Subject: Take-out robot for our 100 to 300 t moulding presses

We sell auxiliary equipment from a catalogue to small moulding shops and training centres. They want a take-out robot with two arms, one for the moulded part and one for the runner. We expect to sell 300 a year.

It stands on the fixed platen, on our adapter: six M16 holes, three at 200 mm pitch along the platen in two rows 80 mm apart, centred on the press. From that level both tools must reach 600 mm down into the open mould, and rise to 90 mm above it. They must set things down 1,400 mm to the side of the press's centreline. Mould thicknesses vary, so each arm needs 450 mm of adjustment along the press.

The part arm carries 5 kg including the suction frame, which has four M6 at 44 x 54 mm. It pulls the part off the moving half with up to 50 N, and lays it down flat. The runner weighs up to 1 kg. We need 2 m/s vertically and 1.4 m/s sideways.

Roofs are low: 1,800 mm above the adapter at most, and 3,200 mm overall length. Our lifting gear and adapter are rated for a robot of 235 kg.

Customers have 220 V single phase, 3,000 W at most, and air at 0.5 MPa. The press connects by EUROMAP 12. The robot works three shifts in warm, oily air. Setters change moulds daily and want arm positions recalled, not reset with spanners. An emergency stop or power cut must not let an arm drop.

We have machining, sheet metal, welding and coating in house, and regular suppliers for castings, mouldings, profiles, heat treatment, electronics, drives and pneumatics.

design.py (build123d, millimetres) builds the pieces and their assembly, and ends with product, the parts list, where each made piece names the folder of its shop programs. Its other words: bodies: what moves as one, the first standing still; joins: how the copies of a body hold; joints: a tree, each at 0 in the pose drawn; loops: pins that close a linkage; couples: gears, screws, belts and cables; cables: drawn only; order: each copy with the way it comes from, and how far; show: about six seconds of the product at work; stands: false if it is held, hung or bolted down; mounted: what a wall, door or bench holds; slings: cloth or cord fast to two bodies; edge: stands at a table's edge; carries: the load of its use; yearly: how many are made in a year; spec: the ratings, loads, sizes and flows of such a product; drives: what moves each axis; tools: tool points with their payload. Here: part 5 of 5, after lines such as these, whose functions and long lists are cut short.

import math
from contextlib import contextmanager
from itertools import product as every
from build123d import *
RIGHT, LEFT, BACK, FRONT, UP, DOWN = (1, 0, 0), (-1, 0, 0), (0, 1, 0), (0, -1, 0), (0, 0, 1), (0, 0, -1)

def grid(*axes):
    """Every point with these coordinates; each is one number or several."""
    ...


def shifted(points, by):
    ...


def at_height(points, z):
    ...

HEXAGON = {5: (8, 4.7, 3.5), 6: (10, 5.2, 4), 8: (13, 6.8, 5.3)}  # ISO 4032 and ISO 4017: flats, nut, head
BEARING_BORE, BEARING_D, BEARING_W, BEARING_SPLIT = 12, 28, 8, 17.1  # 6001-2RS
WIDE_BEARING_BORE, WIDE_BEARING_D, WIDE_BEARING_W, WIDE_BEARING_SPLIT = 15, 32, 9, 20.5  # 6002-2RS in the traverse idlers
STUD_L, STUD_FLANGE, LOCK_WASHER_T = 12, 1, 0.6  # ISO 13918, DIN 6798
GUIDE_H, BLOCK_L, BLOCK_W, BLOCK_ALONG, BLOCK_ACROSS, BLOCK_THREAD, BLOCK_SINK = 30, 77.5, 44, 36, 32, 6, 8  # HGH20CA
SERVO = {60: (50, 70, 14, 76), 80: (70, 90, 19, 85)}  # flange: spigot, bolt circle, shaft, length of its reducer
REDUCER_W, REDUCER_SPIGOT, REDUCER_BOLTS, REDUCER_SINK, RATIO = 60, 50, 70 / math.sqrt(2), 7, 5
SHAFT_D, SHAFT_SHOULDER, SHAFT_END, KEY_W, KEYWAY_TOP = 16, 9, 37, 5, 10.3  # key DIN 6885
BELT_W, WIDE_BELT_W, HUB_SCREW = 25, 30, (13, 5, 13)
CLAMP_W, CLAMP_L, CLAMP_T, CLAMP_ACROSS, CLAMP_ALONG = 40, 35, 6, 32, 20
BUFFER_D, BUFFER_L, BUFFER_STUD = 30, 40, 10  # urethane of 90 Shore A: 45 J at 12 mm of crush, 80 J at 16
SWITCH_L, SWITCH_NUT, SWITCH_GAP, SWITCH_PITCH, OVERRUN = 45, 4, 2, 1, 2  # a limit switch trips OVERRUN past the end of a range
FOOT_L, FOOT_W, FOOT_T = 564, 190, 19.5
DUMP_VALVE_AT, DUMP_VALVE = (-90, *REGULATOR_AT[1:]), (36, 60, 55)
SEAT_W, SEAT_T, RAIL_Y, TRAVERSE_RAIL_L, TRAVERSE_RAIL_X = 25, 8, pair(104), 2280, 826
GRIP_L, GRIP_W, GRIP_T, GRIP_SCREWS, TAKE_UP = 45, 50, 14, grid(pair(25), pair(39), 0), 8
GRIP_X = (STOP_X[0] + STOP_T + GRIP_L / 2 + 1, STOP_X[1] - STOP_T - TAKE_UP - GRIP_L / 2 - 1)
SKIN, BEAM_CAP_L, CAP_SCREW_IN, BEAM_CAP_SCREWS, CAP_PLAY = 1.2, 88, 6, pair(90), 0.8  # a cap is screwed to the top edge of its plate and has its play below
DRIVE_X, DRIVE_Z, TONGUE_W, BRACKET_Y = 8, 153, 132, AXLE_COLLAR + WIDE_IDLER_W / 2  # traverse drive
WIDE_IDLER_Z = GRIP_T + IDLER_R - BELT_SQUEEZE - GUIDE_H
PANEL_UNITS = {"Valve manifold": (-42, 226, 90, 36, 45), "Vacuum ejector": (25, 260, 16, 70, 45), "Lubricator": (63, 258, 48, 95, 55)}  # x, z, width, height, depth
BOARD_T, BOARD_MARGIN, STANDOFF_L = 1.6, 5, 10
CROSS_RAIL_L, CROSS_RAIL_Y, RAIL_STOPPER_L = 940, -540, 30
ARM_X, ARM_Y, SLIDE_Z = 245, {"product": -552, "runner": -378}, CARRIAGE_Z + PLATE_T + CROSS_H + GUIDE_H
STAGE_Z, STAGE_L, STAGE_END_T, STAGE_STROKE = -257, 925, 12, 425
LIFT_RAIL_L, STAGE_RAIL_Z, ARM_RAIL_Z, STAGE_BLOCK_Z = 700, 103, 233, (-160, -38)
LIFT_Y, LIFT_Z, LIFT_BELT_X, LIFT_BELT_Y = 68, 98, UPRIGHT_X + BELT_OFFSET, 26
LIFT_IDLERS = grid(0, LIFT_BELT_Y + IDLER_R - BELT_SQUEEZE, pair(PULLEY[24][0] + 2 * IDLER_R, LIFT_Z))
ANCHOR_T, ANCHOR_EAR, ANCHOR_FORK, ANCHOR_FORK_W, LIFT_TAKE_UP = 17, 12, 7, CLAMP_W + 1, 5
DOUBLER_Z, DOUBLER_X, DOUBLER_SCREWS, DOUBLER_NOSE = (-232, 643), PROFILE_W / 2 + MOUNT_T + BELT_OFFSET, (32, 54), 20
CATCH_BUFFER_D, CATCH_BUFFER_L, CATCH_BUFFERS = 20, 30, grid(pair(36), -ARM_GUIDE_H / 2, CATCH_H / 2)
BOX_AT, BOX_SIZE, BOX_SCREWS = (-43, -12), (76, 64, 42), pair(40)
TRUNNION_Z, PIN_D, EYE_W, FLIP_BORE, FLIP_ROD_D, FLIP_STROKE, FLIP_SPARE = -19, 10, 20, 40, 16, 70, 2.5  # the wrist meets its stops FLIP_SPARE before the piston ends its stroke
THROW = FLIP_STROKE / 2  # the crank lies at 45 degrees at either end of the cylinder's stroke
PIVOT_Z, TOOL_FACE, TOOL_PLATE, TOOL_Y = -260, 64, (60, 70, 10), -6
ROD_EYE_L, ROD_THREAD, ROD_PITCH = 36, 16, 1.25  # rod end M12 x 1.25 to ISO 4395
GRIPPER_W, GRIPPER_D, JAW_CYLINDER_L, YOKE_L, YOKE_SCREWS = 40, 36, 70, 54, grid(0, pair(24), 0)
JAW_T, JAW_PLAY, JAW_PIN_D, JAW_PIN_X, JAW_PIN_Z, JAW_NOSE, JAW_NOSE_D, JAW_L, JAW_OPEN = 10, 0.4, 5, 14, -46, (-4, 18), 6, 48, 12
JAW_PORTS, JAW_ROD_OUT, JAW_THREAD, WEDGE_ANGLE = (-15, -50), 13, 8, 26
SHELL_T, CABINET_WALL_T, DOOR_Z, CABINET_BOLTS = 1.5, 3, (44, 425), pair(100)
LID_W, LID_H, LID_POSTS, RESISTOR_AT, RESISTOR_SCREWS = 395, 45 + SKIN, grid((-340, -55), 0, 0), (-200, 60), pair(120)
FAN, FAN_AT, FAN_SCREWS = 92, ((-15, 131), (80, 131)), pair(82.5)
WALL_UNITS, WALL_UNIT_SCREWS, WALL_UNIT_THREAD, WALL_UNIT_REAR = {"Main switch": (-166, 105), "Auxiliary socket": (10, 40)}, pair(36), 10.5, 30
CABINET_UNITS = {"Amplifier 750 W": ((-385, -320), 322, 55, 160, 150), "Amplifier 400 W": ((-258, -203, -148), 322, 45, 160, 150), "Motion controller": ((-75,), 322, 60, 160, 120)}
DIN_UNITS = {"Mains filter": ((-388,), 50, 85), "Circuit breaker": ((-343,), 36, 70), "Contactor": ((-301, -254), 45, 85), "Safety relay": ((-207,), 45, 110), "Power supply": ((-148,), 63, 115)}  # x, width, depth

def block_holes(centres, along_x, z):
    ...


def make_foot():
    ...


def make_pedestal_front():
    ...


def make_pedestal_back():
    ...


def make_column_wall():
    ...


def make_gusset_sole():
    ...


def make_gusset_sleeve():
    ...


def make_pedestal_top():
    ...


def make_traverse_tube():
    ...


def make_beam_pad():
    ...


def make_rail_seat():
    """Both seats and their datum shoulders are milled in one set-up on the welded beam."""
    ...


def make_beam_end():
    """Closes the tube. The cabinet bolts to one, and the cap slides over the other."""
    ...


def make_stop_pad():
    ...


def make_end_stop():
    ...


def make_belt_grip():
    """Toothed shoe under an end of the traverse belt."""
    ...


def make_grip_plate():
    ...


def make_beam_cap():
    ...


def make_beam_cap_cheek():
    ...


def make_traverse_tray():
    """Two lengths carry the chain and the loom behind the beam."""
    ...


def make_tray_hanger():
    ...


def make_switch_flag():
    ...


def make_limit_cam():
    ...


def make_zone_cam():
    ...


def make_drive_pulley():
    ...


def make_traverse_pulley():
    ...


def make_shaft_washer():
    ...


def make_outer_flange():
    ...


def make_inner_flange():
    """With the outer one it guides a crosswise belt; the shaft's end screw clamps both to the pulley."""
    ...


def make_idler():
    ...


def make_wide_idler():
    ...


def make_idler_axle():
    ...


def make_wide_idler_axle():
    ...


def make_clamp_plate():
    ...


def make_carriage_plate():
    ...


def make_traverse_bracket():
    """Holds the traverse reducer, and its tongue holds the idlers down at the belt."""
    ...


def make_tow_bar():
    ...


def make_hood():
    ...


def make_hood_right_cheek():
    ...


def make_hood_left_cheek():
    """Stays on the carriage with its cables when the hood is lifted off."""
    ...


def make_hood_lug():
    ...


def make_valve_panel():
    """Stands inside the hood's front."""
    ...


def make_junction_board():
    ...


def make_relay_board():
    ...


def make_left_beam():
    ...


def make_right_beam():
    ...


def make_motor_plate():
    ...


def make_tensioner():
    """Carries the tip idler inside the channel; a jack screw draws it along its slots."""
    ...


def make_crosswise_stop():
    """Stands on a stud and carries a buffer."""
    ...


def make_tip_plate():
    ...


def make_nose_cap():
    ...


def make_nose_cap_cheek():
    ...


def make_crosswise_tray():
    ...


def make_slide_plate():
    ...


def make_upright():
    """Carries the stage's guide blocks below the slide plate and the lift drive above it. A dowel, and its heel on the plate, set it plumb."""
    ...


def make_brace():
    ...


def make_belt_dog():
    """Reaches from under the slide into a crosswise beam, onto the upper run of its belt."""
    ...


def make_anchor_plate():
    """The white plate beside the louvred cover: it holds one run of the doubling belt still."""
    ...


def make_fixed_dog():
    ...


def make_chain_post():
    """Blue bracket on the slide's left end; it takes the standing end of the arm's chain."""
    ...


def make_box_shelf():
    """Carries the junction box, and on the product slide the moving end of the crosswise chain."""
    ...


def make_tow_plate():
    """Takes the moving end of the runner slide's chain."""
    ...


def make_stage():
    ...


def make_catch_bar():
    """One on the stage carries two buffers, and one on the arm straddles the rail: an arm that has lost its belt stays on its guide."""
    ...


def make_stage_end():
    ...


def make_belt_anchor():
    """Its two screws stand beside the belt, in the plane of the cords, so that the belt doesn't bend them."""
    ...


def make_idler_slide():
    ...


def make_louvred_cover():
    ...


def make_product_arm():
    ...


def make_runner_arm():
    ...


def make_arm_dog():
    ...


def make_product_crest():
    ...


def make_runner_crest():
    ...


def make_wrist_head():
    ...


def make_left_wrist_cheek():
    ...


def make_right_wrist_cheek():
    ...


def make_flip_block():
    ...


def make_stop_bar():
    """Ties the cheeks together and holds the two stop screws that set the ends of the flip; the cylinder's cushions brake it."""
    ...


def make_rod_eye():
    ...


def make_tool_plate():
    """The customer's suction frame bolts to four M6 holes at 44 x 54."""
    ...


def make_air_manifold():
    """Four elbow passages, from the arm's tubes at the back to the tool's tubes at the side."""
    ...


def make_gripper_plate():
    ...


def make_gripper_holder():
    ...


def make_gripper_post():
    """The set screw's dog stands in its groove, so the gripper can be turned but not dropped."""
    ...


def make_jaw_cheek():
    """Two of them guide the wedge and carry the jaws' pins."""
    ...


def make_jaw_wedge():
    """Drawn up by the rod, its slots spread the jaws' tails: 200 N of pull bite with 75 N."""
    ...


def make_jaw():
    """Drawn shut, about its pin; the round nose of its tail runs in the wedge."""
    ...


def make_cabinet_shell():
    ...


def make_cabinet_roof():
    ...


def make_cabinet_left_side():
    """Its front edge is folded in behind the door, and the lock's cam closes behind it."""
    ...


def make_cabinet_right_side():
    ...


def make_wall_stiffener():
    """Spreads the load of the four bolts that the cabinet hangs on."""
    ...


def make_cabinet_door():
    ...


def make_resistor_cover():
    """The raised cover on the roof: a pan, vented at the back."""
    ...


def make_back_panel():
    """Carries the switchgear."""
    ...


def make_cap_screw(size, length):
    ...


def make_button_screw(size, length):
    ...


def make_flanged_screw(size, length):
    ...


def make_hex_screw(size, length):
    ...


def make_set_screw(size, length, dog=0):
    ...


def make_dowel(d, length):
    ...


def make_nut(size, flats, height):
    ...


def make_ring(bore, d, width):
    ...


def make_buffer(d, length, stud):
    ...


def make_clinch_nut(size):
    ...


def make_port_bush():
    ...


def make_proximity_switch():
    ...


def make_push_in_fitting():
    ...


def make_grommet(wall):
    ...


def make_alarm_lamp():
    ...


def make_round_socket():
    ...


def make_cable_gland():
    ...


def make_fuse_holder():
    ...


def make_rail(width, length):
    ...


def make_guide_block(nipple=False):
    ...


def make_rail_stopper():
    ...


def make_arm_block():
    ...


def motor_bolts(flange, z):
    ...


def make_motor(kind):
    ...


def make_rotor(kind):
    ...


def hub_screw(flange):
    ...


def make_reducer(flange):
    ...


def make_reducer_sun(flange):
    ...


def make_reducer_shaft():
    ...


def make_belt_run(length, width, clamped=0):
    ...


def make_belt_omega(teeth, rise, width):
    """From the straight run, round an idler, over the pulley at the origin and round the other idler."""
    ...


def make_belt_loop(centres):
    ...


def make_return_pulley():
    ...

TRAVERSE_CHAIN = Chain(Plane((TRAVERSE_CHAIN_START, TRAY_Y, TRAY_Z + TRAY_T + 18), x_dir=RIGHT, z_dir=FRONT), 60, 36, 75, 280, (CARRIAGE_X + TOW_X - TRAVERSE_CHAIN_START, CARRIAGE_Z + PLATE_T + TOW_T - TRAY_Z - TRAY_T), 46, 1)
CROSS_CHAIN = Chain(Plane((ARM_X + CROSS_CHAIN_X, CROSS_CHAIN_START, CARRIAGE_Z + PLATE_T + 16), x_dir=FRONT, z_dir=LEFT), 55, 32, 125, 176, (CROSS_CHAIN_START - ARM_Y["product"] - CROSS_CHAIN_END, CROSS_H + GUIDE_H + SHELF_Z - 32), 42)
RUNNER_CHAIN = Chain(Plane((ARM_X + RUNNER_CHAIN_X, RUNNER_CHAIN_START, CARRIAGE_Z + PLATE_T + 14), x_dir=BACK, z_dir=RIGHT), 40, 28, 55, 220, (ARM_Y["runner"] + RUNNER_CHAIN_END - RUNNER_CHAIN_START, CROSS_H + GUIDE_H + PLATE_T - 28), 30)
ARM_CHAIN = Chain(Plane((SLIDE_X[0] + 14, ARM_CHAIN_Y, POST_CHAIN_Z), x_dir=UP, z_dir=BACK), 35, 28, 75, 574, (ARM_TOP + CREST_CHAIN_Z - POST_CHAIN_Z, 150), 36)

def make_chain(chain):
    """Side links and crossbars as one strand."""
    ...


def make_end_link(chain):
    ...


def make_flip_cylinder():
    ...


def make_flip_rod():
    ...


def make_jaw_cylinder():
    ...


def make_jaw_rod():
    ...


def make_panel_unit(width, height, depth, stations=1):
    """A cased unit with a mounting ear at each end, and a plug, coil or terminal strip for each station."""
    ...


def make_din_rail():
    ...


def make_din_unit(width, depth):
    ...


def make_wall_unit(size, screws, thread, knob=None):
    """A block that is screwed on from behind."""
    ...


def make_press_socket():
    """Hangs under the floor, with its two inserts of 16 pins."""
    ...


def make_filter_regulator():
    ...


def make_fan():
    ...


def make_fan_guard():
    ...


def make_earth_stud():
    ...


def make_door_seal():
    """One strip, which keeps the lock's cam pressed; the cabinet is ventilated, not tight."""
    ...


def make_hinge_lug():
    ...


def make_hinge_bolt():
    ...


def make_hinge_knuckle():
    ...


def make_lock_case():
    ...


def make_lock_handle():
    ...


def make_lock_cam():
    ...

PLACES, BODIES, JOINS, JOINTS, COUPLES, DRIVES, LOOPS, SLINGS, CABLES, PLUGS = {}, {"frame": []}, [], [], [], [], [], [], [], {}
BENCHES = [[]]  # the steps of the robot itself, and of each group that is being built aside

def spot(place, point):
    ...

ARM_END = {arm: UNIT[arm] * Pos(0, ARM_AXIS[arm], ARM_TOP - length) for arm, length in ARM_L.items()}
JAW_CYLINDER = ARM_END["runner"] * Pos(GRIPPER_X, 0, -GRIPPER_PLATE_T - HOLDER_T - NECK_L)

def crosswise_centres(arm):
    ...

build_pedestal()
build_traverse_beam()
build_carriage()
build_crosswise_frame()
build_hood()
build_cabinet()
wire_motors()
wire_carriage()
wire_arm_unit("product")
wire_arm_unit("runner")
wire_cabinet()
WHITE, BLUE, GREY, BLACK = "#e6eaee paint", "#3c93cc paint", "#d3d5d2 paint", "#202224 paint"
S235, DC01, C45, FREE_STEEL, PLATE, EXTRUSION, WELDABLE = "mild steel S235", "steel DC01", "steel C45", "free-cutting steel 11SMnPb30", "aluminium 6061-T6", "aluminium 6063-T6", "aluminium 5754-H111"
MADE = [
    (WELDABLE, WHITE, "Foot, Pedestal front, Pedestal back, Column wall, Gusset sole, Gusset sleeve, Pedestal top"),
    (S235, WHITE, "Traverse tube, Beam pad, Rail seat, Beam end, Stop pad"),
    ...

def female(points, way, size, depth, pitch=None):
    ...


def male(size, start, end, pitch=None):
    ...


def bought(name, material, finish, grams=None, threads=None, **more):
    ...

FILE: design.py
def parts_list():
    pieces = {name: {"folder": name.lower().replace(" ", "_"), "material": material, "finish": finish} for material, finish, names in MADE for name in names.split(", ")}
    for name in PLACES:
        for kind, standard in (("Cap screw", "ISO4762"), ("Button screw", "ISO7380"), ("Hex screw", "ISO4017"), ("Set screw", "ISO4026"), ("Dowel", "ISO2338"), ("Nut", "ISO4032"), ("Clinch nut", "CLINCH")):
            if name.startswith(kind):
                pieces[name] = {"bought": name.replace(kind, standard)}
    for axis, length in (("Traverse", TRAVERSE_RAIL_L), ("Crosswise", CROSS_RAIL_L), ("Stage", LIFT_RAIL_L)):
        pieces[axis + " rail"] = bought(f"linear guide HGH20CA, rail {length}", "steel", "steel" if axis == "Crosswise" else "blackened steel")
        pieces[axis + " block"] = bought(f"linear guide HGH20CA, rail {length}", "steel", "steel", 300, female(block_holes([(0, 0, 0)], True, GUIDE_H), DOWN, 5, BLOCK_THREAD))
    pieces["Arm rail"] = bought(f"linear guide HGW15CC, rail {LIFT_RAIL_L}", "steel", "blackened steel")
    pieces["Arm block"] = bought(f"linear guide HGW15CC, rail {LIFT_RAIL_L}", "steel", "steel", 170)
    for kind, rating, grams in (("Traverse", "750 W 2.39 Nm", (2200, 550)), ("Crosswise", "400 W 1.27 Nm", (1000, 300)), ("Product lift", "750 W 2.39 Nm, 24 V brake 4 Nm", (2900, 650)), ("Runner lift", "400 W 1.27 Nm, 24 V brake 2 Nm", (1400, 350))):
        name = f"AC servo motor 220 V 3000 rpm {rating}, 17-bit multi-turn absolute encoder"
        pieces[kind + " motor"], pieces[kind + " rotor"] = bought(name, "steel", "#b4b2a4 paint", grams[0]), bought(name, "steel", "steel", grams[1])
    for flange, grams in ((60, 650), (80, 850)):
        name = f"planetary reducer 60 mm, {RATIO}:1, for motor flange {flange}"
        pieces[f"Reducer {flange}"] = bought(name, "aluminium", "aluminium", grams, female(motor_bolts(REDUCER_W, 0), DOWN, 5, 11) + female(motor_bolts(flange, -SERVO[flange][3]), UP, 5, 11))
        pieces[f"Reducer {flange} sun"] = bought(name, "steel", "steel", threads=female(shifted([hub_screw(flange)], (0, -6, 0)), FRONT, 4, 10))
        pieces[f"Reducer {flange} shaft"] = bought(name, "steel", "steel", threads=female([(0, 0, SHAFT_END - 0.5)], DOWN, 5, 12.5))
    belts = {"Traverse belt": "5M-30, open", "Lift belt": "5M-25, open", "Doubling belt": "5M-25, endless 1870", "Product belt": "5M-25, endless 2500", "Runner belt": "5M-25, endless 2220"}
    for name in PLACES:
        for kind, size in belts.items():
            if name.startswith(kind):
                pieces[name] = bought("steel-corded timing belt HTD " + size, "TPU", "black rubber")
    for name, chain in (("Traverse chain", TRAVERSE_CHAIN), ("Crosswise chain", CROSS_CHAIN), ("Runner chain", RUNNER_CHAIN), ("Arm chain", ARM_CHAIN)):
        sold_as = (f"drag chain {chain.width} x {chain.height}, with strain-relief end links", "PA6-GF30", "#2b2d30 plastic")
        pieces[name] = bought(*sold_as, flexible=True)
        pieces[name + " end link"] = bought(*sold_as)
    flip, jaws = f"round air cylinder {FLIP_BORE} x {FLIP_STROKE + 2 * FLIP_SPARE:g}, double acting, rear pivot, with adjustable air cushions of 2.3 J at both ends, two reed switches and pilot-check speed controllers", "compact air cylinder 25 x 10, double acting, with reed switch"
    rod_end, jaw_end = PIVOT_Z - THROW + ROD_EYE_L, -JAW_CYLINDER_L - JAW_ROD_OUT
    hinge, lock, wall_threads = "weld-on pin hinge 50", "quarter-turn cabinet lock with detent", female(grid(0, WALL_UNIT_SCREWS, 0), UP, 4, WALL_UNIT_THREAD)
    return pieces | {
        "Bearing outer ring": {"bought": "BEARING 6001"},
        "Bearing inner ring": {"bought": "BEARING 6001"},
        "Wide bearing outer ring": {"bought": "BEARING 6002"},
        "Wide bearing inner ring": {"bought": "BEARING 6002"},
        "Standoff": {"bought": f"STANDOFF M3x{STANDOFF_L}"},
        "Lock nut": bought("lock nut M20 x 1.5", "brass", "chrome", threads=female([(0, 0, 0)], UP, 20, 5, 1.5)),
        "Hex spacer": bought("hex spacer M4 x 45", "brass", "chrome", threads=female([(0, 0, 0)], UP, 4, 45)),
        "Buffer": bought(f"urethane buffer {BUFFER_D} x {BUFFER_L}, 90 Shore A, with M8 stud", "TPU", "#26302a plastic", threads=male(8, 0, -BUFFER_STUD)),
        "Catch buffer": bought(f"urethane buffer {CATCH_BUFFER_D} x {CATCH_BUFFER_L}, 90 Shore A, with M5 stud", "TPU", "#26302a plastic", threads=male(5, 0, -BUFFER_STUD)),
        "Rail stopper": bought("stopper clip for a 20 mm guide rail", "TPU", "black rubber"),
        "Return pulley": bought("flanged idler pulley HTD 5M-25, 24 teeth, for two 6001 bearings", "aluminium", "aluminium"),
        "Flanged screw M8x50": bought("flanged button head screw ISO 7380-2 M8 x 50", "steel", "blackened steel", threads=male(8, 0, -50)),
        "Dog screw M6x16": bought("dog-point set screw ISO 4028 M6 x 16", "steel", "blackened steel", threads=male(6, 0, -13)),
        "Proximity switch": bought("inductive proximity sensor M8 x 1, flush type, range 3 mm, 24 V NPN", "brass", "chrome", 12, male(8, 0, SWITCH_L, SWITCH_PITCH)),
        "Switch nut": bought("lock nut M8 x 1", "brass", "chrome", threads=female([(0, 0, 0)], UP, 8, SWITCH_NUT, SWITCH_PITCH)),
        "Flip cylinder": bought(flip, "aluminium", "stainless steel", 430),
        "Flip rod": bought(flip, "steel", "chrome", 250, male(12, rod_end, rod_end - ROD_THREAD, ROD_PITCH)),
        "Jaw cylinder": bought(jaws, "aluminium", "#8f9080 paint", 220, female([(0, 0, 0)], DOWN, 6, 14) + female(at_height(YOKE_SCREWS, -JAW_CYLINDER_L), UP, 5, 14)),
        "Jaw rod": bought(jaws, "steel", "chrome", 50, male(6, jaw_end, jaw_end - JAW_THREAD)),
        "Push fitting": bought("push-in fitting M5 for 6 mm tube", "brass", "#3c93cc plastic", 6, male(5, 0, -4)),
        "Valve manifold": bought("solenoid valve manifold, 4 x 5/2, 24 V 4 W", "aluminium", "aluminium", 350),
        "Vacuum ejector": bought("vacuum ejector with vacuum sensor", "aluminium", "black plastic", 90),
        "Lubricator": bought("central lubricator 24 V with distributor", "ABS", "#d8c98a plastic", 300),
        "Filter regulator": bought("air filter regulator G1/4, 0.8 MPa, with gauge", "aluminium", "dark grey paint", 350),
        "Dump valve": bought("soft-start and exhaust solenoid valve 3/2 G1/4, 24 V 2 W", "aluminium", "aluminium", 250),
        "Junction box": bought("junction box with terminal strip", "ABS", "#cfd2d0 plastic", 120, female(grid(BOX_SCREWS, 20, 0), UP, 4, WALL_UNIT_THREAD)),
        "Alarm lamp": bought("alarm lamp with buzzer 24 V 0.5 W, M20", "PC", "#d02848 plastic", 25, male(20, 0, -20, 1.5)),
        "Hood grommet": bought("grommet 60 for 1.2 mm sheet", "rubber NBR", "black rubber"),
        "Roof grommet": bought("grommet 60 for 1.5 mm sheet", "rubber NBR", "black rubber"),
        "Wall grommet": bought("grommet 60 for 3 mm sheet", "rubber NBR", "black rubber"),
        "Port bush": bought("push-in cable bush 17.5", "PA6", "black plastic"),
        "Round socket": bought("circular panel socket M20, keyed", "zinc", "chrome", 45, male(20, 0, -16, 1.5)),
        "Cable gland": bought("cable gland M20 with strain relief", "PA6", "black plastic", None, male(20, 0, -12, 1.5)),
        "Fuse holder": bought("panel fuse holder with 3.15 A fuse", "PA6", "black plastic", None, male(20, 0, -30, 1.5)),
        "Main switch": bought("main switch 2-pole 250 V 20 A", "PA6", "black plastic", None, wall_threads),
        "Auxiliary socket": bought("six-pole panel socket for a mould's middle-plate sensor", "PA6", "dark grey plastic", None, wall_threads),
        "Press socket": bought("EUROMAP 12 connector, 32 poles and earth, in a bulkhead housing Han 32 A", "aluminium", "grey paint", 260),
        "Fan": bought("fan 92 x 25, 24 V 2 W", "PA6", "black plastic", 95, female(grid(FAN_SCREWS, FAN_SCREWS, 0), UP, 4, 25)),
        "Fan guard": bought("finger guard 92", "ABS", "black plastic"),
        "Braking resistor": bought("braking resistor 50 ohm 100 W, aluminium cased", "aluminium", "aluminium", 250, female(grid(RESISTOR_SCREWS, 0, 0), UP, 4, WALL_UNIT_THREAD)),
        "DIN rail": bought("top-hat rail EN 60715 35 x 7.5", "steel", "zinc steel"),
        "Amplifier 750 W": bought("servo amplifier 220 V for a 750 W motor, 4.8 A, 14 A peak, with DC-link terminals, brake chopper and dynamic brake", "ABS", "dark grey plastic", 1100),
        "Amplifier 400 W": bought("servo amplifier 220 V for a 400 W motor, 2.8 A, 8.5 A peak, with DC-link terminals and dynamic brake", "ABS", "dark grey plastic", 850),
        "Motion controller": bought("five-axis motion controller 24 V", "ABS", "black plastic", 700),
        "Mains filter": bought("mains filter 250 V 16 A", "ABS", "aluminium", 300),
        "Circuit breaker": bought("circuit breaker 2-pole C16", "PA6", "white plastic", 220),
        "Contactor": bought("contactor 18 A with mirror contact, coil 24 V", "PA6", "grey plastic", 350),
        "Safety relay": bought("two-channel safety relay 24 V for stop and guard circuits, with instant and delayed outputs", "PA6", "yellow plastic", 330),
        "Power supply": bought("power supply 220 V to 24 V 6.3 A", "PA6", "aluminium", 600),
        "Earth stud": bought(f"earth weld stud ISO 13918 M5 x {STUD_L}", S235, "copper", threads=male(5, STUD_FLANGE, STUD_L)),
        "Toothed washer": bought("toothed lock washer DIN 6798 for M5", "steel", "zinc steel"),
        "Door seal": bought("self-adhesive foam strip 12 x 5", "foam", "black rubber"),
        "Hinge lug": bought(hinge, S235, GREY),
        "Hinge knuckle": bought(hinge, S235, GREY),
        "Hinge bolt": bought(hinge, "steel", "zinc steel"),
        "Lock case": bought(lock, "zinc", "dark grey paint", None, male(20, 0, -10, 1.5)),
        "Lock handle": bought(lock, "zinc", "dark grey paint", None, female([(0, 0, -13.8)], UP, 4, 10)),
        "Lock cam": bought("offset cam for a quarter-turn lock", "steel", "zinc steel"),
    }


def placed(piece, shape):
    return [place * shape for place in PLACES[piece]]


if __name__ == "__main__":
    assembly = Compound(children=[
        *placed("Foot", make_foot()),  # Foot
        *placed("Pedestal back", make_pedestal_back()),  # Pedestal back
        *placed("Column wall", make_column_wall()),  # Column wall
        *placed("Gusset sole", make_gusset_sole()),  # Gusset sole
        *placed("Gusset sleeve", make_gusset_sleeve()),  # Gusset sleeve
        *placed("Pedestal front", make_pedestal_front()),  # Pedestal front
        *placed("Pedestal top", make_pedestal_top()),  # Pedestal top
        *placed("Traverse tube", make_traverse_tube()),  # Traverse tube
        *placed("Beam pad", make_beam_pad()),  # Beam pad
        *placed("Stop pad", make_stop_pad()),  # Stop pad
        *placed("Rail seat", make_rail_seat()),  # Rail seat
        *placed("Beam end", make_beam_end()),  # Beam end
        *placed("Limit cam", make_limit_cam()),  # Limit cam
        *placed("Zone cam", make_zone_cam()),  # Zone cam
        *placed("Traverse tray", make_traverse_tray()),  # Traverse tray
        *placed("Tray hanger", make_tray_hanger()),  # Tray hanger
        *placed("Carriage plate", make_carriage_plate()),  # Carriage plate
        *placed("Traverse bracket", make_traverse_bracket()),  # Traverse bracket
        *placed("Traverse pulley", make_traverse_pulley()),  # Traverse pulley
        *placed("Shaft washer", make_shaft_washer()),  # Shaft washer
        *placed("Wide idler", make_wide_idler()),  # Wide idler
        *placed("Wide idler axle", make_wide_idler_axle()),  # Wide idler axle
        *placed("End stop", make_end_stop()),  # End stop
        *placed("Belt grip", make_belt_grip()),  # Belt grip
        *placed("Grip plate", make_grip_plate()),  # Grip plate
        *placed("Beam cap", make_beam_cap()),  # Beam cap
        *placed("Beam cap cheek", make_beam_cap_cheek()),  # Beam cap cheek
        *placed("Right beam", make_right_beam()),  # Right beam
        *placed("Motor plate", make_motor_plate()),  # Motor plate
        *placed("Inner flange", make_inner_flange()),  # Inner flange
        *placed("Drive pulley", make_drive_pulley()),  # Drive pulley
        *placed("Outer flange", make_outer_flange()),  # Outer flange
        *placed("Left beam", make_left_beam()),  # Left beam
        *placed("Switch flag", make_switch_flag()),  # Switch flag
        *placed("Crosswise stop", make_crosswise_stop()),  # Crosswise stop
        *placed("Slide plate", make_slide_plate()),  # Slide plate
        *placed("Brace", make_brace()),  # Brace
        *placed("Belt dog", make_belt_dog()),  # Belt dog

        *placed("Clamp plate", make_clamp_plate()),  # Clamp plate
        *placed("Upright", make_upright()),  # Upright
        *placed("Idler", make_idler()),  # Idler
        *placed("Idler axle", make_idler_axle()),  # Idler axle
        *placed("Stage", make_stage()),  # Stage
        *placed("Runner arm", make_runner_arm()),  # Runner arm
        *placed("Arm dog", make_arm_dog()),  # Arm dog
        *placed("Runner crest", make_runner_crest()),  # Runner crest
        *placed("Product crest", make_product_crest()),  # Product crest
        *placed("Idler slide", make_idler_slide()),  # Idler slide
        *placed("Belt anchor", make_belt_anchor()),  # Belt anchor
        *placed("Stage end", make_stage_end()),  # Stage end
        *placed("Catch bar", make_catch_bar()),  # Catch bar
        *placed("Anchor plate", make_anchor_plate()),  # Anchor plate
        *placed("Fixed dog", make_fixed_dog()),  # Fixed dog
        *placed("Louvred cover", make_louvred_cover()),  # Louvred cover
        *placed("Gripper plate", make_gripper_plate()),  # Gripper plate
        *placed("Gripper holder", make_gripper_holder()),  # Gripper holder
        *placed("Gripper post", make_gripper_post()),  # Gripper post
        *placed("Jaw wedge", make_jaw_wedge()),  # Jaw wedge
        *placed("Jaw cheek", make_jaw_cheek()),  # Jaw cheek
        *placed("Jaw", make_jaw()),  # Jaw
        *placed("Chain post", make_chain_post()),  # Chain post
        *placed("Box shelf", make_box_shelf()),  # Box shelf
        *placed("Tow plate", make_tow_plate()),  # Tow plate
        *placed("Product arm", make_product_arm()),  # Product arm
        *placed("Wrist head", make_wrist_head()),  # Wrist head
        *placed("Rod eye", make_rod_eye()),  # Rod eye
        *placed("Flip block", make_flip_block()),  # Flip block
        *placed("Tool plate", make_tool_plate()),  # Tool plate
        *placed("Left wrist cheek", make_left_wrist_cheek()),  # Left wrist cheek
        *placed("Right wrist cheek", make_right_wrist_cheek()),  # Right wrist cheek
        *placed("Stop bar", make_stop_bar()),  # Stop bar
        *placed("Air manifold", make_air_manifold()),  # Air manifold
        *placed("Tensioner", make_tensioner()),  # Tensioner
        *placed("Tip plate", make_tip_plate()),  # Tip plate
        *placed("Nose cap", make_nose_cap()),  # Nose cap
        *placed("Nose cap cheek", make_nose_cap_cheek()),  # Nose cap cheek
        *placed("Crosswise tray", make_crosswise_tray()),  # Crosswise tray
        *placed("Tow bar", make_tow_bar()),  # Tow bar
        *placed("Valve panel", make_valve_panel()),  # Valve panel
        *placed("Junction board", make_junction_board()),  # Junction board
        *placed("Hood left cheek", make_hood_left_cheek()),  # Hood left cheek
        *placed("Hood", make_hood()),  # Hood
        *placed("Hood right cheek", make_hood_right_cheek()),  # Hood right cheek
        *placed("Hood lug", make_hood_lug()),  # Hood lug
        *placed("Cabinet shell", make_cabinet_shell()),  # Cabinet shell
        *placed("Back panel", make_back_panel()),  # Back panel
        *placed("Cabinet left side", make_cabinet_left_side()),  # Cabinet left side
        *placed("Cabinet right side", make_cabinet_right_side()),  # Cabinet right side
        *placed("Wall stiffener", make_wall_stiffener()),  # Wall stiffener
        *placed("Cabinet roof", make_cabinet_roof()),  # Cabinet roof
        *placed("Resistor cover", make_resistor_cover()),  # Resistor cover
        *placed("Relay board", make_relay_board()),  # Relay board
        *placed("Cabinet door", make_cabinet_door()),  # Cabinet door
        *placed("Toothed washer", make_ring(5.3, 10, LOCK_WASHER_T)),  # Toothed washer
        *placed("Traverse rail", make_rail(20, TRAVERSE_RAIL_L)),  # Traverse rail
        *placed("Filter regulator", make_filter_regulator()),  # Filter regulator
        *placed("Dump valve", make_panel_unit(*DUMP_VALVE)),  # Dump valve
        *placed("Traverse block", make_guide_block(nipple=True)),  # Traverse block
        *placed("Reducer 80", make_reducer(80)),  # Reducer 80
        *placed("Reducer 80 sun", make_reducer_sun(80)),  # Reducer 80 sun
        *placed("Reducer 80 shaft", make_reducer_shaft()),  # Reducer 80 shaft
        *placed("Traverse motor", make_motor("Traverse")),  # Traverse motor
        *placed("Traverse rotor", make_rotor("Traverse")),  # Traverse rotor
        *placed("Bearing outer ring", make_ring(BEARING_SPLIT + 0.1, BEARING_D, BEARING_W)),  # Bearing outer ring
        *placed("Bearing inner ring", make_ring(BEARING_BORE, BEARING_SPLIT, BEARING_W)),  # Bearing inner ring
        *placed("Wide bearing outer ring", make_ring(WIDE_BEARING_SPLIT + 0.1, WIDE_BEARING_D, WIDE_BEARING_W)),  # Wide bearing outer ring
        *placed("Wide bearing inner ring", make_ring(WIDE_BEARING_BORE, WIDE_BEARING_SPLIT, WIDE_BEARING_W)),  # Wide bearing inner ring
        *placed("Switch nut", make_nut(8, 13, SWITCH_NUT)),  # Switch nut
        *placed("Proximity switch", make_proximity_switch()),  # Proximity switch
        *placed("Traverse belt run", make_belt_run(GRIP_X[1] - GRIP_X[0] + GRIP_L, WIDE_BELT_W, GRIP_L)),  # Traverse belt run
        *placed("Traverse belt omega", make_belt_omega(32, DRIVE_Z - WIDE_IDLER_Z, WIDE_BELT_W)),  # Traverse belt omega
        *placed("Buffer", make_buffer(BUFFER_D, BUFFER_L, 8)),  # Buffer
        *placed("Catch buffer", make_buffer(CATCH_BUFFER_D, CATCH_BUFFER_L, 5)),  # Catch buffer
        *placed("Rail stopper", make_rail_stopper()),  # Rail stopper
        *placed("Return pulley", make_return_pulley()),  # Return pulley
        *placed("Crosswise rail", make_rail(20, CROSS_RAIL_L)),  # Crosswise rail
        *placed("Reducer 60", make_reducer(60)),  # Reducer 60
        *placed("Reducer 60 sun", make_reducer_sun(60)),  # Reducer 60 sun
        *placed("Reducer 60 shaft", make_reducer_shaft()),  # Reducer 60 shaft
        *placed("Crosswise motor", make_motor("Crosswise")),  # Crosswise motor
        *placed("Crosswise rotor", make_rotor("Crosswise")),  # Crosswise rotor
        *placed("Crosswise block", make_guide_block()),  # Crosswise block
        *placed("Stage block", make_guide_block()),  # Stage block
        *placed("Runner lift motor", make_motor("Runner lift")),  # Runner lift motor
        *placed("Runner lift rotor", make_rotor("Runner lift")),  # Runner lift rotor
        *placed("Stage rail", make_rail(20, LIFT_RAIL_L)),  # Stage rail
        *placed("Arm rail", make_rail(15, LIFT_RAIL_L)),  # Arm rail
        *placed("Arm block", make_arm_block()),  # Arm block
        *placed("Port bush", make_port_bush()),  # Port bush
        *placed("Nut M5", make_nut(5, *HEXAGON[5][:2])),  # Nut M5
        *placed("Nut M6", make_nut(6, *HEXAGON[6][:2])),  # Nut M6
        *placed("Nut M8", make_nut(8, *HEXAGON[8][:2])),  # Nut M8
        *placed("Lift belt run", make_belt_run(STAGE_L - LIFT_TAKE_UP, BELT_W, CLAMP_L)),  # Lift belt run
        *placed("Lift belt omega", make_belt_omega(24, LIFT_Y - LIFT_IDLERS[0][1], BELT_W)),  # Lift belt omega
        *placed("Doubling belt", make_belt_loop(DOUBLER_Z[1] - DOUBLER_Z[0])),  # Doubling belt
        *placed("Jaw cylinder", make_jaw_cylinder()),  # Jaw cylinder
        *placed("Jaw rod", make_jaw_rod()),  # Jaw rod
        *placed("Clinch nut M5", make_clinch_nut(5)),  # Clinch nut M5
        *placed("Arm chain", make_chain(ARM_CHAIN)),  # Arm chain
        *placed("Arm chain end link", make_end_link(ARM_CHAIN)),  # Arm chain end link
        *placed("Junction box", make_wall_unit(BOX_SIZE, grid(BOX_SCREWS, 20, 0), 4)),  # Junction box
        *placed("Product lift motor", make_motor("Product lift")),  # Product lift motor
        *placed("Product lift rotor", make_rotor("Product lift")),  # Product lift rotor
        *placed("Flip cylinder", make_flip_cylinder()),  # Flip cylinder
        *placed("Flip rod", make_flip_rod()),  # Flip rod
        *placed("Push fitting", make_push_in_fitting()),  # Push fitting
        *placed("Product belt", make_belt_loop(crosswise_centres("product"))),  # Product belt
        *placed("Runner belt", make_belt_loop(crosswise_centres("runner"))),  # Runner belt
        *placed("Crosswise chain", make_chain(CROSS_CHAIN)),  # Crosswise chain
        *placed("Crosswise chain end link", make_end_link(CROSS_CHAIN)),  # Crosswise chain end link
        *placed("Runner chain", make_chain(RUNNER_CHAIN)),  # Runner chain
        *placed("Runner chain end link", make_end_link(RUNNER_CHAIN)),  # Runner chain end link
        *placed("Traverse chain", make_chain(TRAVERSE_CHAIN)),  # Traverse chain
        *placed("Traverse chain end link", make_end_link(TRAVERSE_CHAIN)),  # Traverse chain end link
        *placed("Standoff", make_ring(3, 4.2, STANDOFF_L)),  # Standoff
        *placed("Clinch nut M4", make_clinch_nut(4)),  # Clinch nut M4
        *placed("Valve manifold", make_panel_unit(*PANEL_UNITS["Valve manifold"][2:], 4)),  # Valve manifold
        *placed("Vacuum ejector", make_panel_unit(*PANEL_UNITS["Vacuum ejector"][2:])),  # Vacuum ejector
        *placed("Lubricator", make_panel_unit(*PANEL_UNITS["Lubricator"][2:])),  # Lubricator
        *placed("Hood grommet", make_grommet(SKIN)),  # Hood grommet
        *placed("Alarm lamp", make_alarm_lamp()),  # Alarm lamp
        *placed("Lock nut", make_nut(20, 24, 5)),  # Lock nut
        *placed("Earth stud", make_earth_stud()),  # Earth stud
        *placed("Hinge lug", make_hinge_lug()),  # Hinge lug
        *placed("Door seal", make_door_seal()),  # Door seal
        *placed("Round socket", make_round_socket()),  # Round socket
        *placed("Cable gland", make_cable_gland()),  # Cable gland
        *placed("Fuse holder", make_fuse_holder()),  # Fuse holder
        *placed("Main switch", make_wall_unit((30, 52, 12), grid(0, WALL_UNIT_SCREWS, 0), 4, (8, 30, 8))),  # Main switch
        *placed("Auxiliary socket", make_wall_unit((34, 48, 12), grid(0, WALL_UNIT_SCREWS, 0), 4, (22, 32, 4))),  # Auxiliary socket
        *placed("Press socket", make_press_socket()),  # Press socket
        *placed("Fan", make_fan()),  # Fan
        *placed("Fan guard", make_fan_guard()),  # Fan guard
        *placed("Wall grommet", make_grommet(CABINET_WALL_T)),  # Wall grommet
        *placed("Roof grommet", make_grommet(SHELL_T)),  # Roof grommet
        *placed("Braking resistor", make_wall_unit((140, 40, 20), grid(RESISTOR_SCREWS, 0, 0), 4)),  # Braking resistor
        *placed("Hex spacer", make_nut(4, 8, LID_H - SKIN)),  # Hex spacer
        *placed("DIN rail", make_din_rail()),  # DIN rail
        *placed("Amplifier 750 W", make_panel_unit(*CABINET_UNITS["Amplifier 750 W"][2:], 2)),  # Amplifier 750 W
        *placed("Amplifier 400 W", make_panel_unit(*CABINET_UNITS["Amplifier 400 W"][2:], 2)),  # Amplifier 400 W
        *placed("Motion controller", make_panel_unit(*CABINET_UNITS["Motion controller"][2:], 2)),  # Motion controller
        *placed("Mains filter", make_din_unit(*DIN_UNITS["Mains filter"][1:])),  # Mains filter
        *placed("Circuit breaker", make_din_unit(*DIN_UNITS["Circuit breaker"][1:])),  # Circuit breaker
        *placed("Contactor", make_din_unit(*DIN_UNITS["Contactor"][1:])),  # Contactor
        *placed("Safety relay", make_din_unit(*DIN_UNITS["Safety relay"][1:])),  # Safety relay
        *placed("Power supply", make_din_unit(*DIN_UNITS["Power supply"][1:])),  # Power supply
        *placed("Hinge knuckle", make_hinge_knuckle()),  # Hinge knuckle
        *placed("Lock case", make_lock_case()),  # Lock case
        *placed("Lock handle", make_lock_handle()),  # Lock handle
        *placed("Lock cam", make_lock_cam()),  # Lock cam
        *placed("Hinge bolt", make_hinge_bolt()),  # Hinge bolt
        *placed("Button screw M3x6", make_button_screw(3, 6)),  # Button screw M3x6
        *placed("Button screw M3x8", make_button_screw(3, 8)),  # Button screw M3x8
        *placed("Button screw M4x8", make_button_screw(4, 8)),  # Button screw M4x8
        *placed("Button screw M4x10", make_button_screw(4, 10)),  # Button screw M4x10
        *placed("Button screw M4x12", make_button_screw(4, 12)),  # Button screw M4x12
        *placed("Button screw M4x20", make_button_screw(4, 20)),  # Button screw M4x20
        *placed("Button screw M5x8", make_button_screw(5, 8)),  # Button screw M5x8
        *placed("Button screw M5x10", make_button_screw(5, 10)),  # Button screw M5x10
        *placed("Button screw M5x12", make_button_screw(5, 12)),  # Button screw M5x12
        *placed("Button screw M5x16", make_button_screw(5, 16)),  # Button screw M5x16
        *placed("Button screw M5x20", make_button_screw(5, 20)),  # Button screw M5x20
        *placed("Button screw M8x40", make_button_screw(8, 40)),  # Button screw M8x40
        *placed("Button screw M8x45", make_button_screw(8, 45)),  # Button screw M8x45
        *placed("Flanged screw M8x50", make_flanged_screw(8, 50)),  # Flanged screw M8x50
        *placed("Cap screw M4x12", make_cap_screw(4, 12)),  # Cap screw M4x12
        *placed("Cap screw M4x16", make_cap_screw(4, 16)),  # Cap screw M4x16
        *placed("Cap screw M4x30", make_cap_screw(4, 30)),  # Cap screw M4x30
        *placed("Cap screw M5x12", make_cap_screw(5, 12)),  # Cap screw M5x12
        *placed("Cap screw M5x16", make_cap_screw(5, 16)),  # Cap screw M5x16
        *placed("Cap screw M5x20", make_cap_screw(5, 20)),  # Cap screw M5x20
        *placed("Cap screw M5x25", make_cap_screw(5, 25)),  # Cap screw M5x25
        *placed("Cap screw M5x30", make_cap_screw(5, 30)),  # Cap screw M5x30
        *placed("Cap screw M5x35", make_cap_screw(5, 35)),  # Cap screw M5x35
        *placed("Cap screw M5x40", make_cap_screw(5, 40)),  # Cap screw M5x40
        *placed("Cap screw M5x50", make_cap_screw(5, 50)),  # Cap screw M5x50
        *placed("Cap screw M5x65", make_cap_screw(5, 65)),  # Cap screw M5x65
        *placed("Cap screw M6x16", make_cap_screw(6, 16)),  # Cap screw M6x16
        *placed("Cap screw M6x20", make_cap_screw(6, 20)),  # Cap screw M6x20
        *placed("Cap screw M6x25", make_cap_screw(6, 25)),  # Cap screw M6x25
        *placed("Cap screw M6x30", make_cap_screw(6, 30)),  # Cap screw M6x30
        *placed("Cap screw M6x60", make_cap_screw(6, 60)),  # Cap screw M6x60
        *placed("Cap screw M8x20", make_cap_screw(8, 20)),  # Cap screw M8x20
        *placed("Cap screw M8x30", make_cap_screw(8, 30)),  # Cap screw M8x30
        *placed("Cap screw M8x50", make_cap_screw(8, 50)),  # Cap screw M8x50
        *placed("Cap screw M8x65", make_cap_screw(8, 65)),  # Cap screw M8x65
        *placed("Cap screw M10x25", make_cap_screw(10, 25)),  # Cap screw M10x25
        *placed("Cap screw M12x25", make_cap_screw(12, 25)),  # Cap screw M12x25
        *placed("Dowel 5x32", make_dowel(5, 32)),  # Dowel 5x32
        *placed("Dowel 6x20", make_dowel(6, 20)),  # Dowel 6x20
        *placed("Dowel 6x30", make_dowel(6, 30)),  # Dowel 6x30
        *placed("Dowel 10x16", make_dowel(10, 16)),  # Dowel 10x16
        *placed("Dowel 10x50", make_dowel(10, 50)),  # Dowel 10x50
        *placed("Dowel 12x70", make_dowel(12, 70)),  # Dowel 12x70
        *placed("Hex screw M5x30", make_hex_screw(5, 30)),  # Hex screw M5x30
        *placed("Hex screw M6x25", make_hex_screw(6, 25)),  # Hex screw M6x25
        *placed("Hex screw M8x40", make_hex_screw(8, 40)),  # Hex screw M8x40
        *placed("Hex screw M8x50", make_hex_screw(8, 50)),  # Hex screw M8x50
        *placed("Dog screw M6x16", make_set_screw(6, 16, dog=3)),  # Dog screw M6x16
        *placed("Set screw M6x12", make_set_screw(6, 12)),  # Set screw M6x12
        *placed("Set screw M8x25", make_set_screw(8, 25)),  # Set screw M8x25
    ])

product = {
    "name": "Twin-arm injection moulding take-out robot",
    "yearly": 300,
    "pieces": parts_list(),
    "bodies": BODIES,
    "joins": JOINS,
    "joints": JOINTS,
    "loops": LOOPS,
    "couples": COUPLES,
    "slings": SLINGS,
    "drives": DRIVES,
    "tools": [{"on": "Tool plate-1", "at": spot(ARM_END["product"], (0, THROW + TOOL_Y, PIVOT_Z - TOOL_FACE)), "payload_kg": 5},
              {"on": "Jaw cheek-1", "at": spot(JAW_CYLINDER, (0, 0, JAW_PIN_Z - JAW_CYLINDER_L - JAW_L)), "payload_kg": 1}],
    # 220 V AC, 14 A: mains gland > main switch > breaker C16 > filter > power supply, and by two contactors in series five amplifiers.
    # 310 V DC: one link joins all five amplifiers; the chopper of the first feeds the braking resistor (3 kW peak; about 700 J a cycle, 50 W of its 100).
    # Earth: the cord's core has a stud of its own; from a second stud leads go to filter, amplifiers, door and beam, and on to each motor in its cable.
    # 24 V DC, 6.3 A, short-circuit proof: power supply > safety relay and two fans; > fuse 3.15 A > controller > relay board and junction board.
    # Motors: each has its amplifier, an 8 mm power cable (4 x 1.0, and 2 x 0.5 for a brake; 14 A peak at 750 W, 8.5 A at 400 W) and a 6 mm cable for its absolute encoder; no axis searches for home.
    # Brakes: 24 V, 0.5 A each: safety relay > the lift amplifiers' brake outputs > the two lift motors' power cables.
    # Sensors: on each arm unit a crosswise limit, a lift limit and an arm-up switch, and its reed switches (wrist two, jaws one) > its junction box;
    #   these, the traverse limit and zone switches and the vacuum sensor > junction board > controller. Auxiliary socket > controller.
    # Outputs: four valves (flip, jaws, vacuum, one spare), lubricator and alarm lamp from the junction board; two conveyor contacts from the relay board > the third round socket.
    # From the press, EUROMAP 12: mould open, midway and shut, ejector back and forth, automatic, reject > press socket > the relay board's optocouplers > controller.
    # To the press: six dry contacts of the relay board. "Mould area free" also runs through three relays that the sensors work directly: both arms up, or outside the press.
    # Stop: stop button and fence gate (two round sockets) and the press's stop button and guards (press socket) > safety relay, whose own stop contacts go back to the press.
    #   At once it tells the controller to brake and shuts the dump valve; 0.5 s later it drops both contactors, whose mirror contacts it watches, and both brakes.
    #   A stop button or the fence gate also takes the coil supply from the relays that enable the press.
    # Air, 0.49 MPa: filter regulator > dump valve > 8 mm tube > valve manifold > 4 mm tubes to the jaw cylinder, 6 mm tubes to the flip cylinder and, by the ejector, the wrist's manifold.
    # Pendant, stop button, fence and suction frame belong to the cell and are left out; the cores of a lead are drawn as one cable, without plugs and ties
    "cables": CABLES,
    "order": BENCHES[0],
    "show": [
        {"move": {"traverse": -ARM_X, "product crosswise": -120, "runner crosswise": 40, "wrist flip": 90}, "seconds": 0.7},
        {"move": {"product vertical": 300, "runner vertical": 300}, "seconds": 0.8},
        {"move": {"product crosswise": -200, "runner crosswise": 100, "grip": 8}, "seconds": 0.5},
        {"move": {"product crosswise": -120, "runner crosswise": 40}, "seconds": 0.4},
        {"move": {"product vertical": 0, "runner vertical": 0}, "seconds": 0.8},
        {"move": {"traverse": 800}, "seconds": 1.3},
        {"move": {"product vertical": 240, "wrist flip": 0, "grip": 0}, "seconds": 0.8},
        {"move": {"product vertical": 0}, "seconds": 0.6},
        {"move": {"traverse": 0, "product crosswise": 0, "runner crosswise": 0}, "seconds": 1},
    ],
    "carries": [{"on": ["Tool plate-1"], "newtons": 50}],
    "stands": False,
    "mounted": ["Foot-1"],
    "edge": [0, -1, FOOT_W / 2 + 5],  # it stands on top of the fixed platen, and the arms reach down in front of it
    "spec": {"grams": 235000, "volts": 220, "watts": 3000},
}
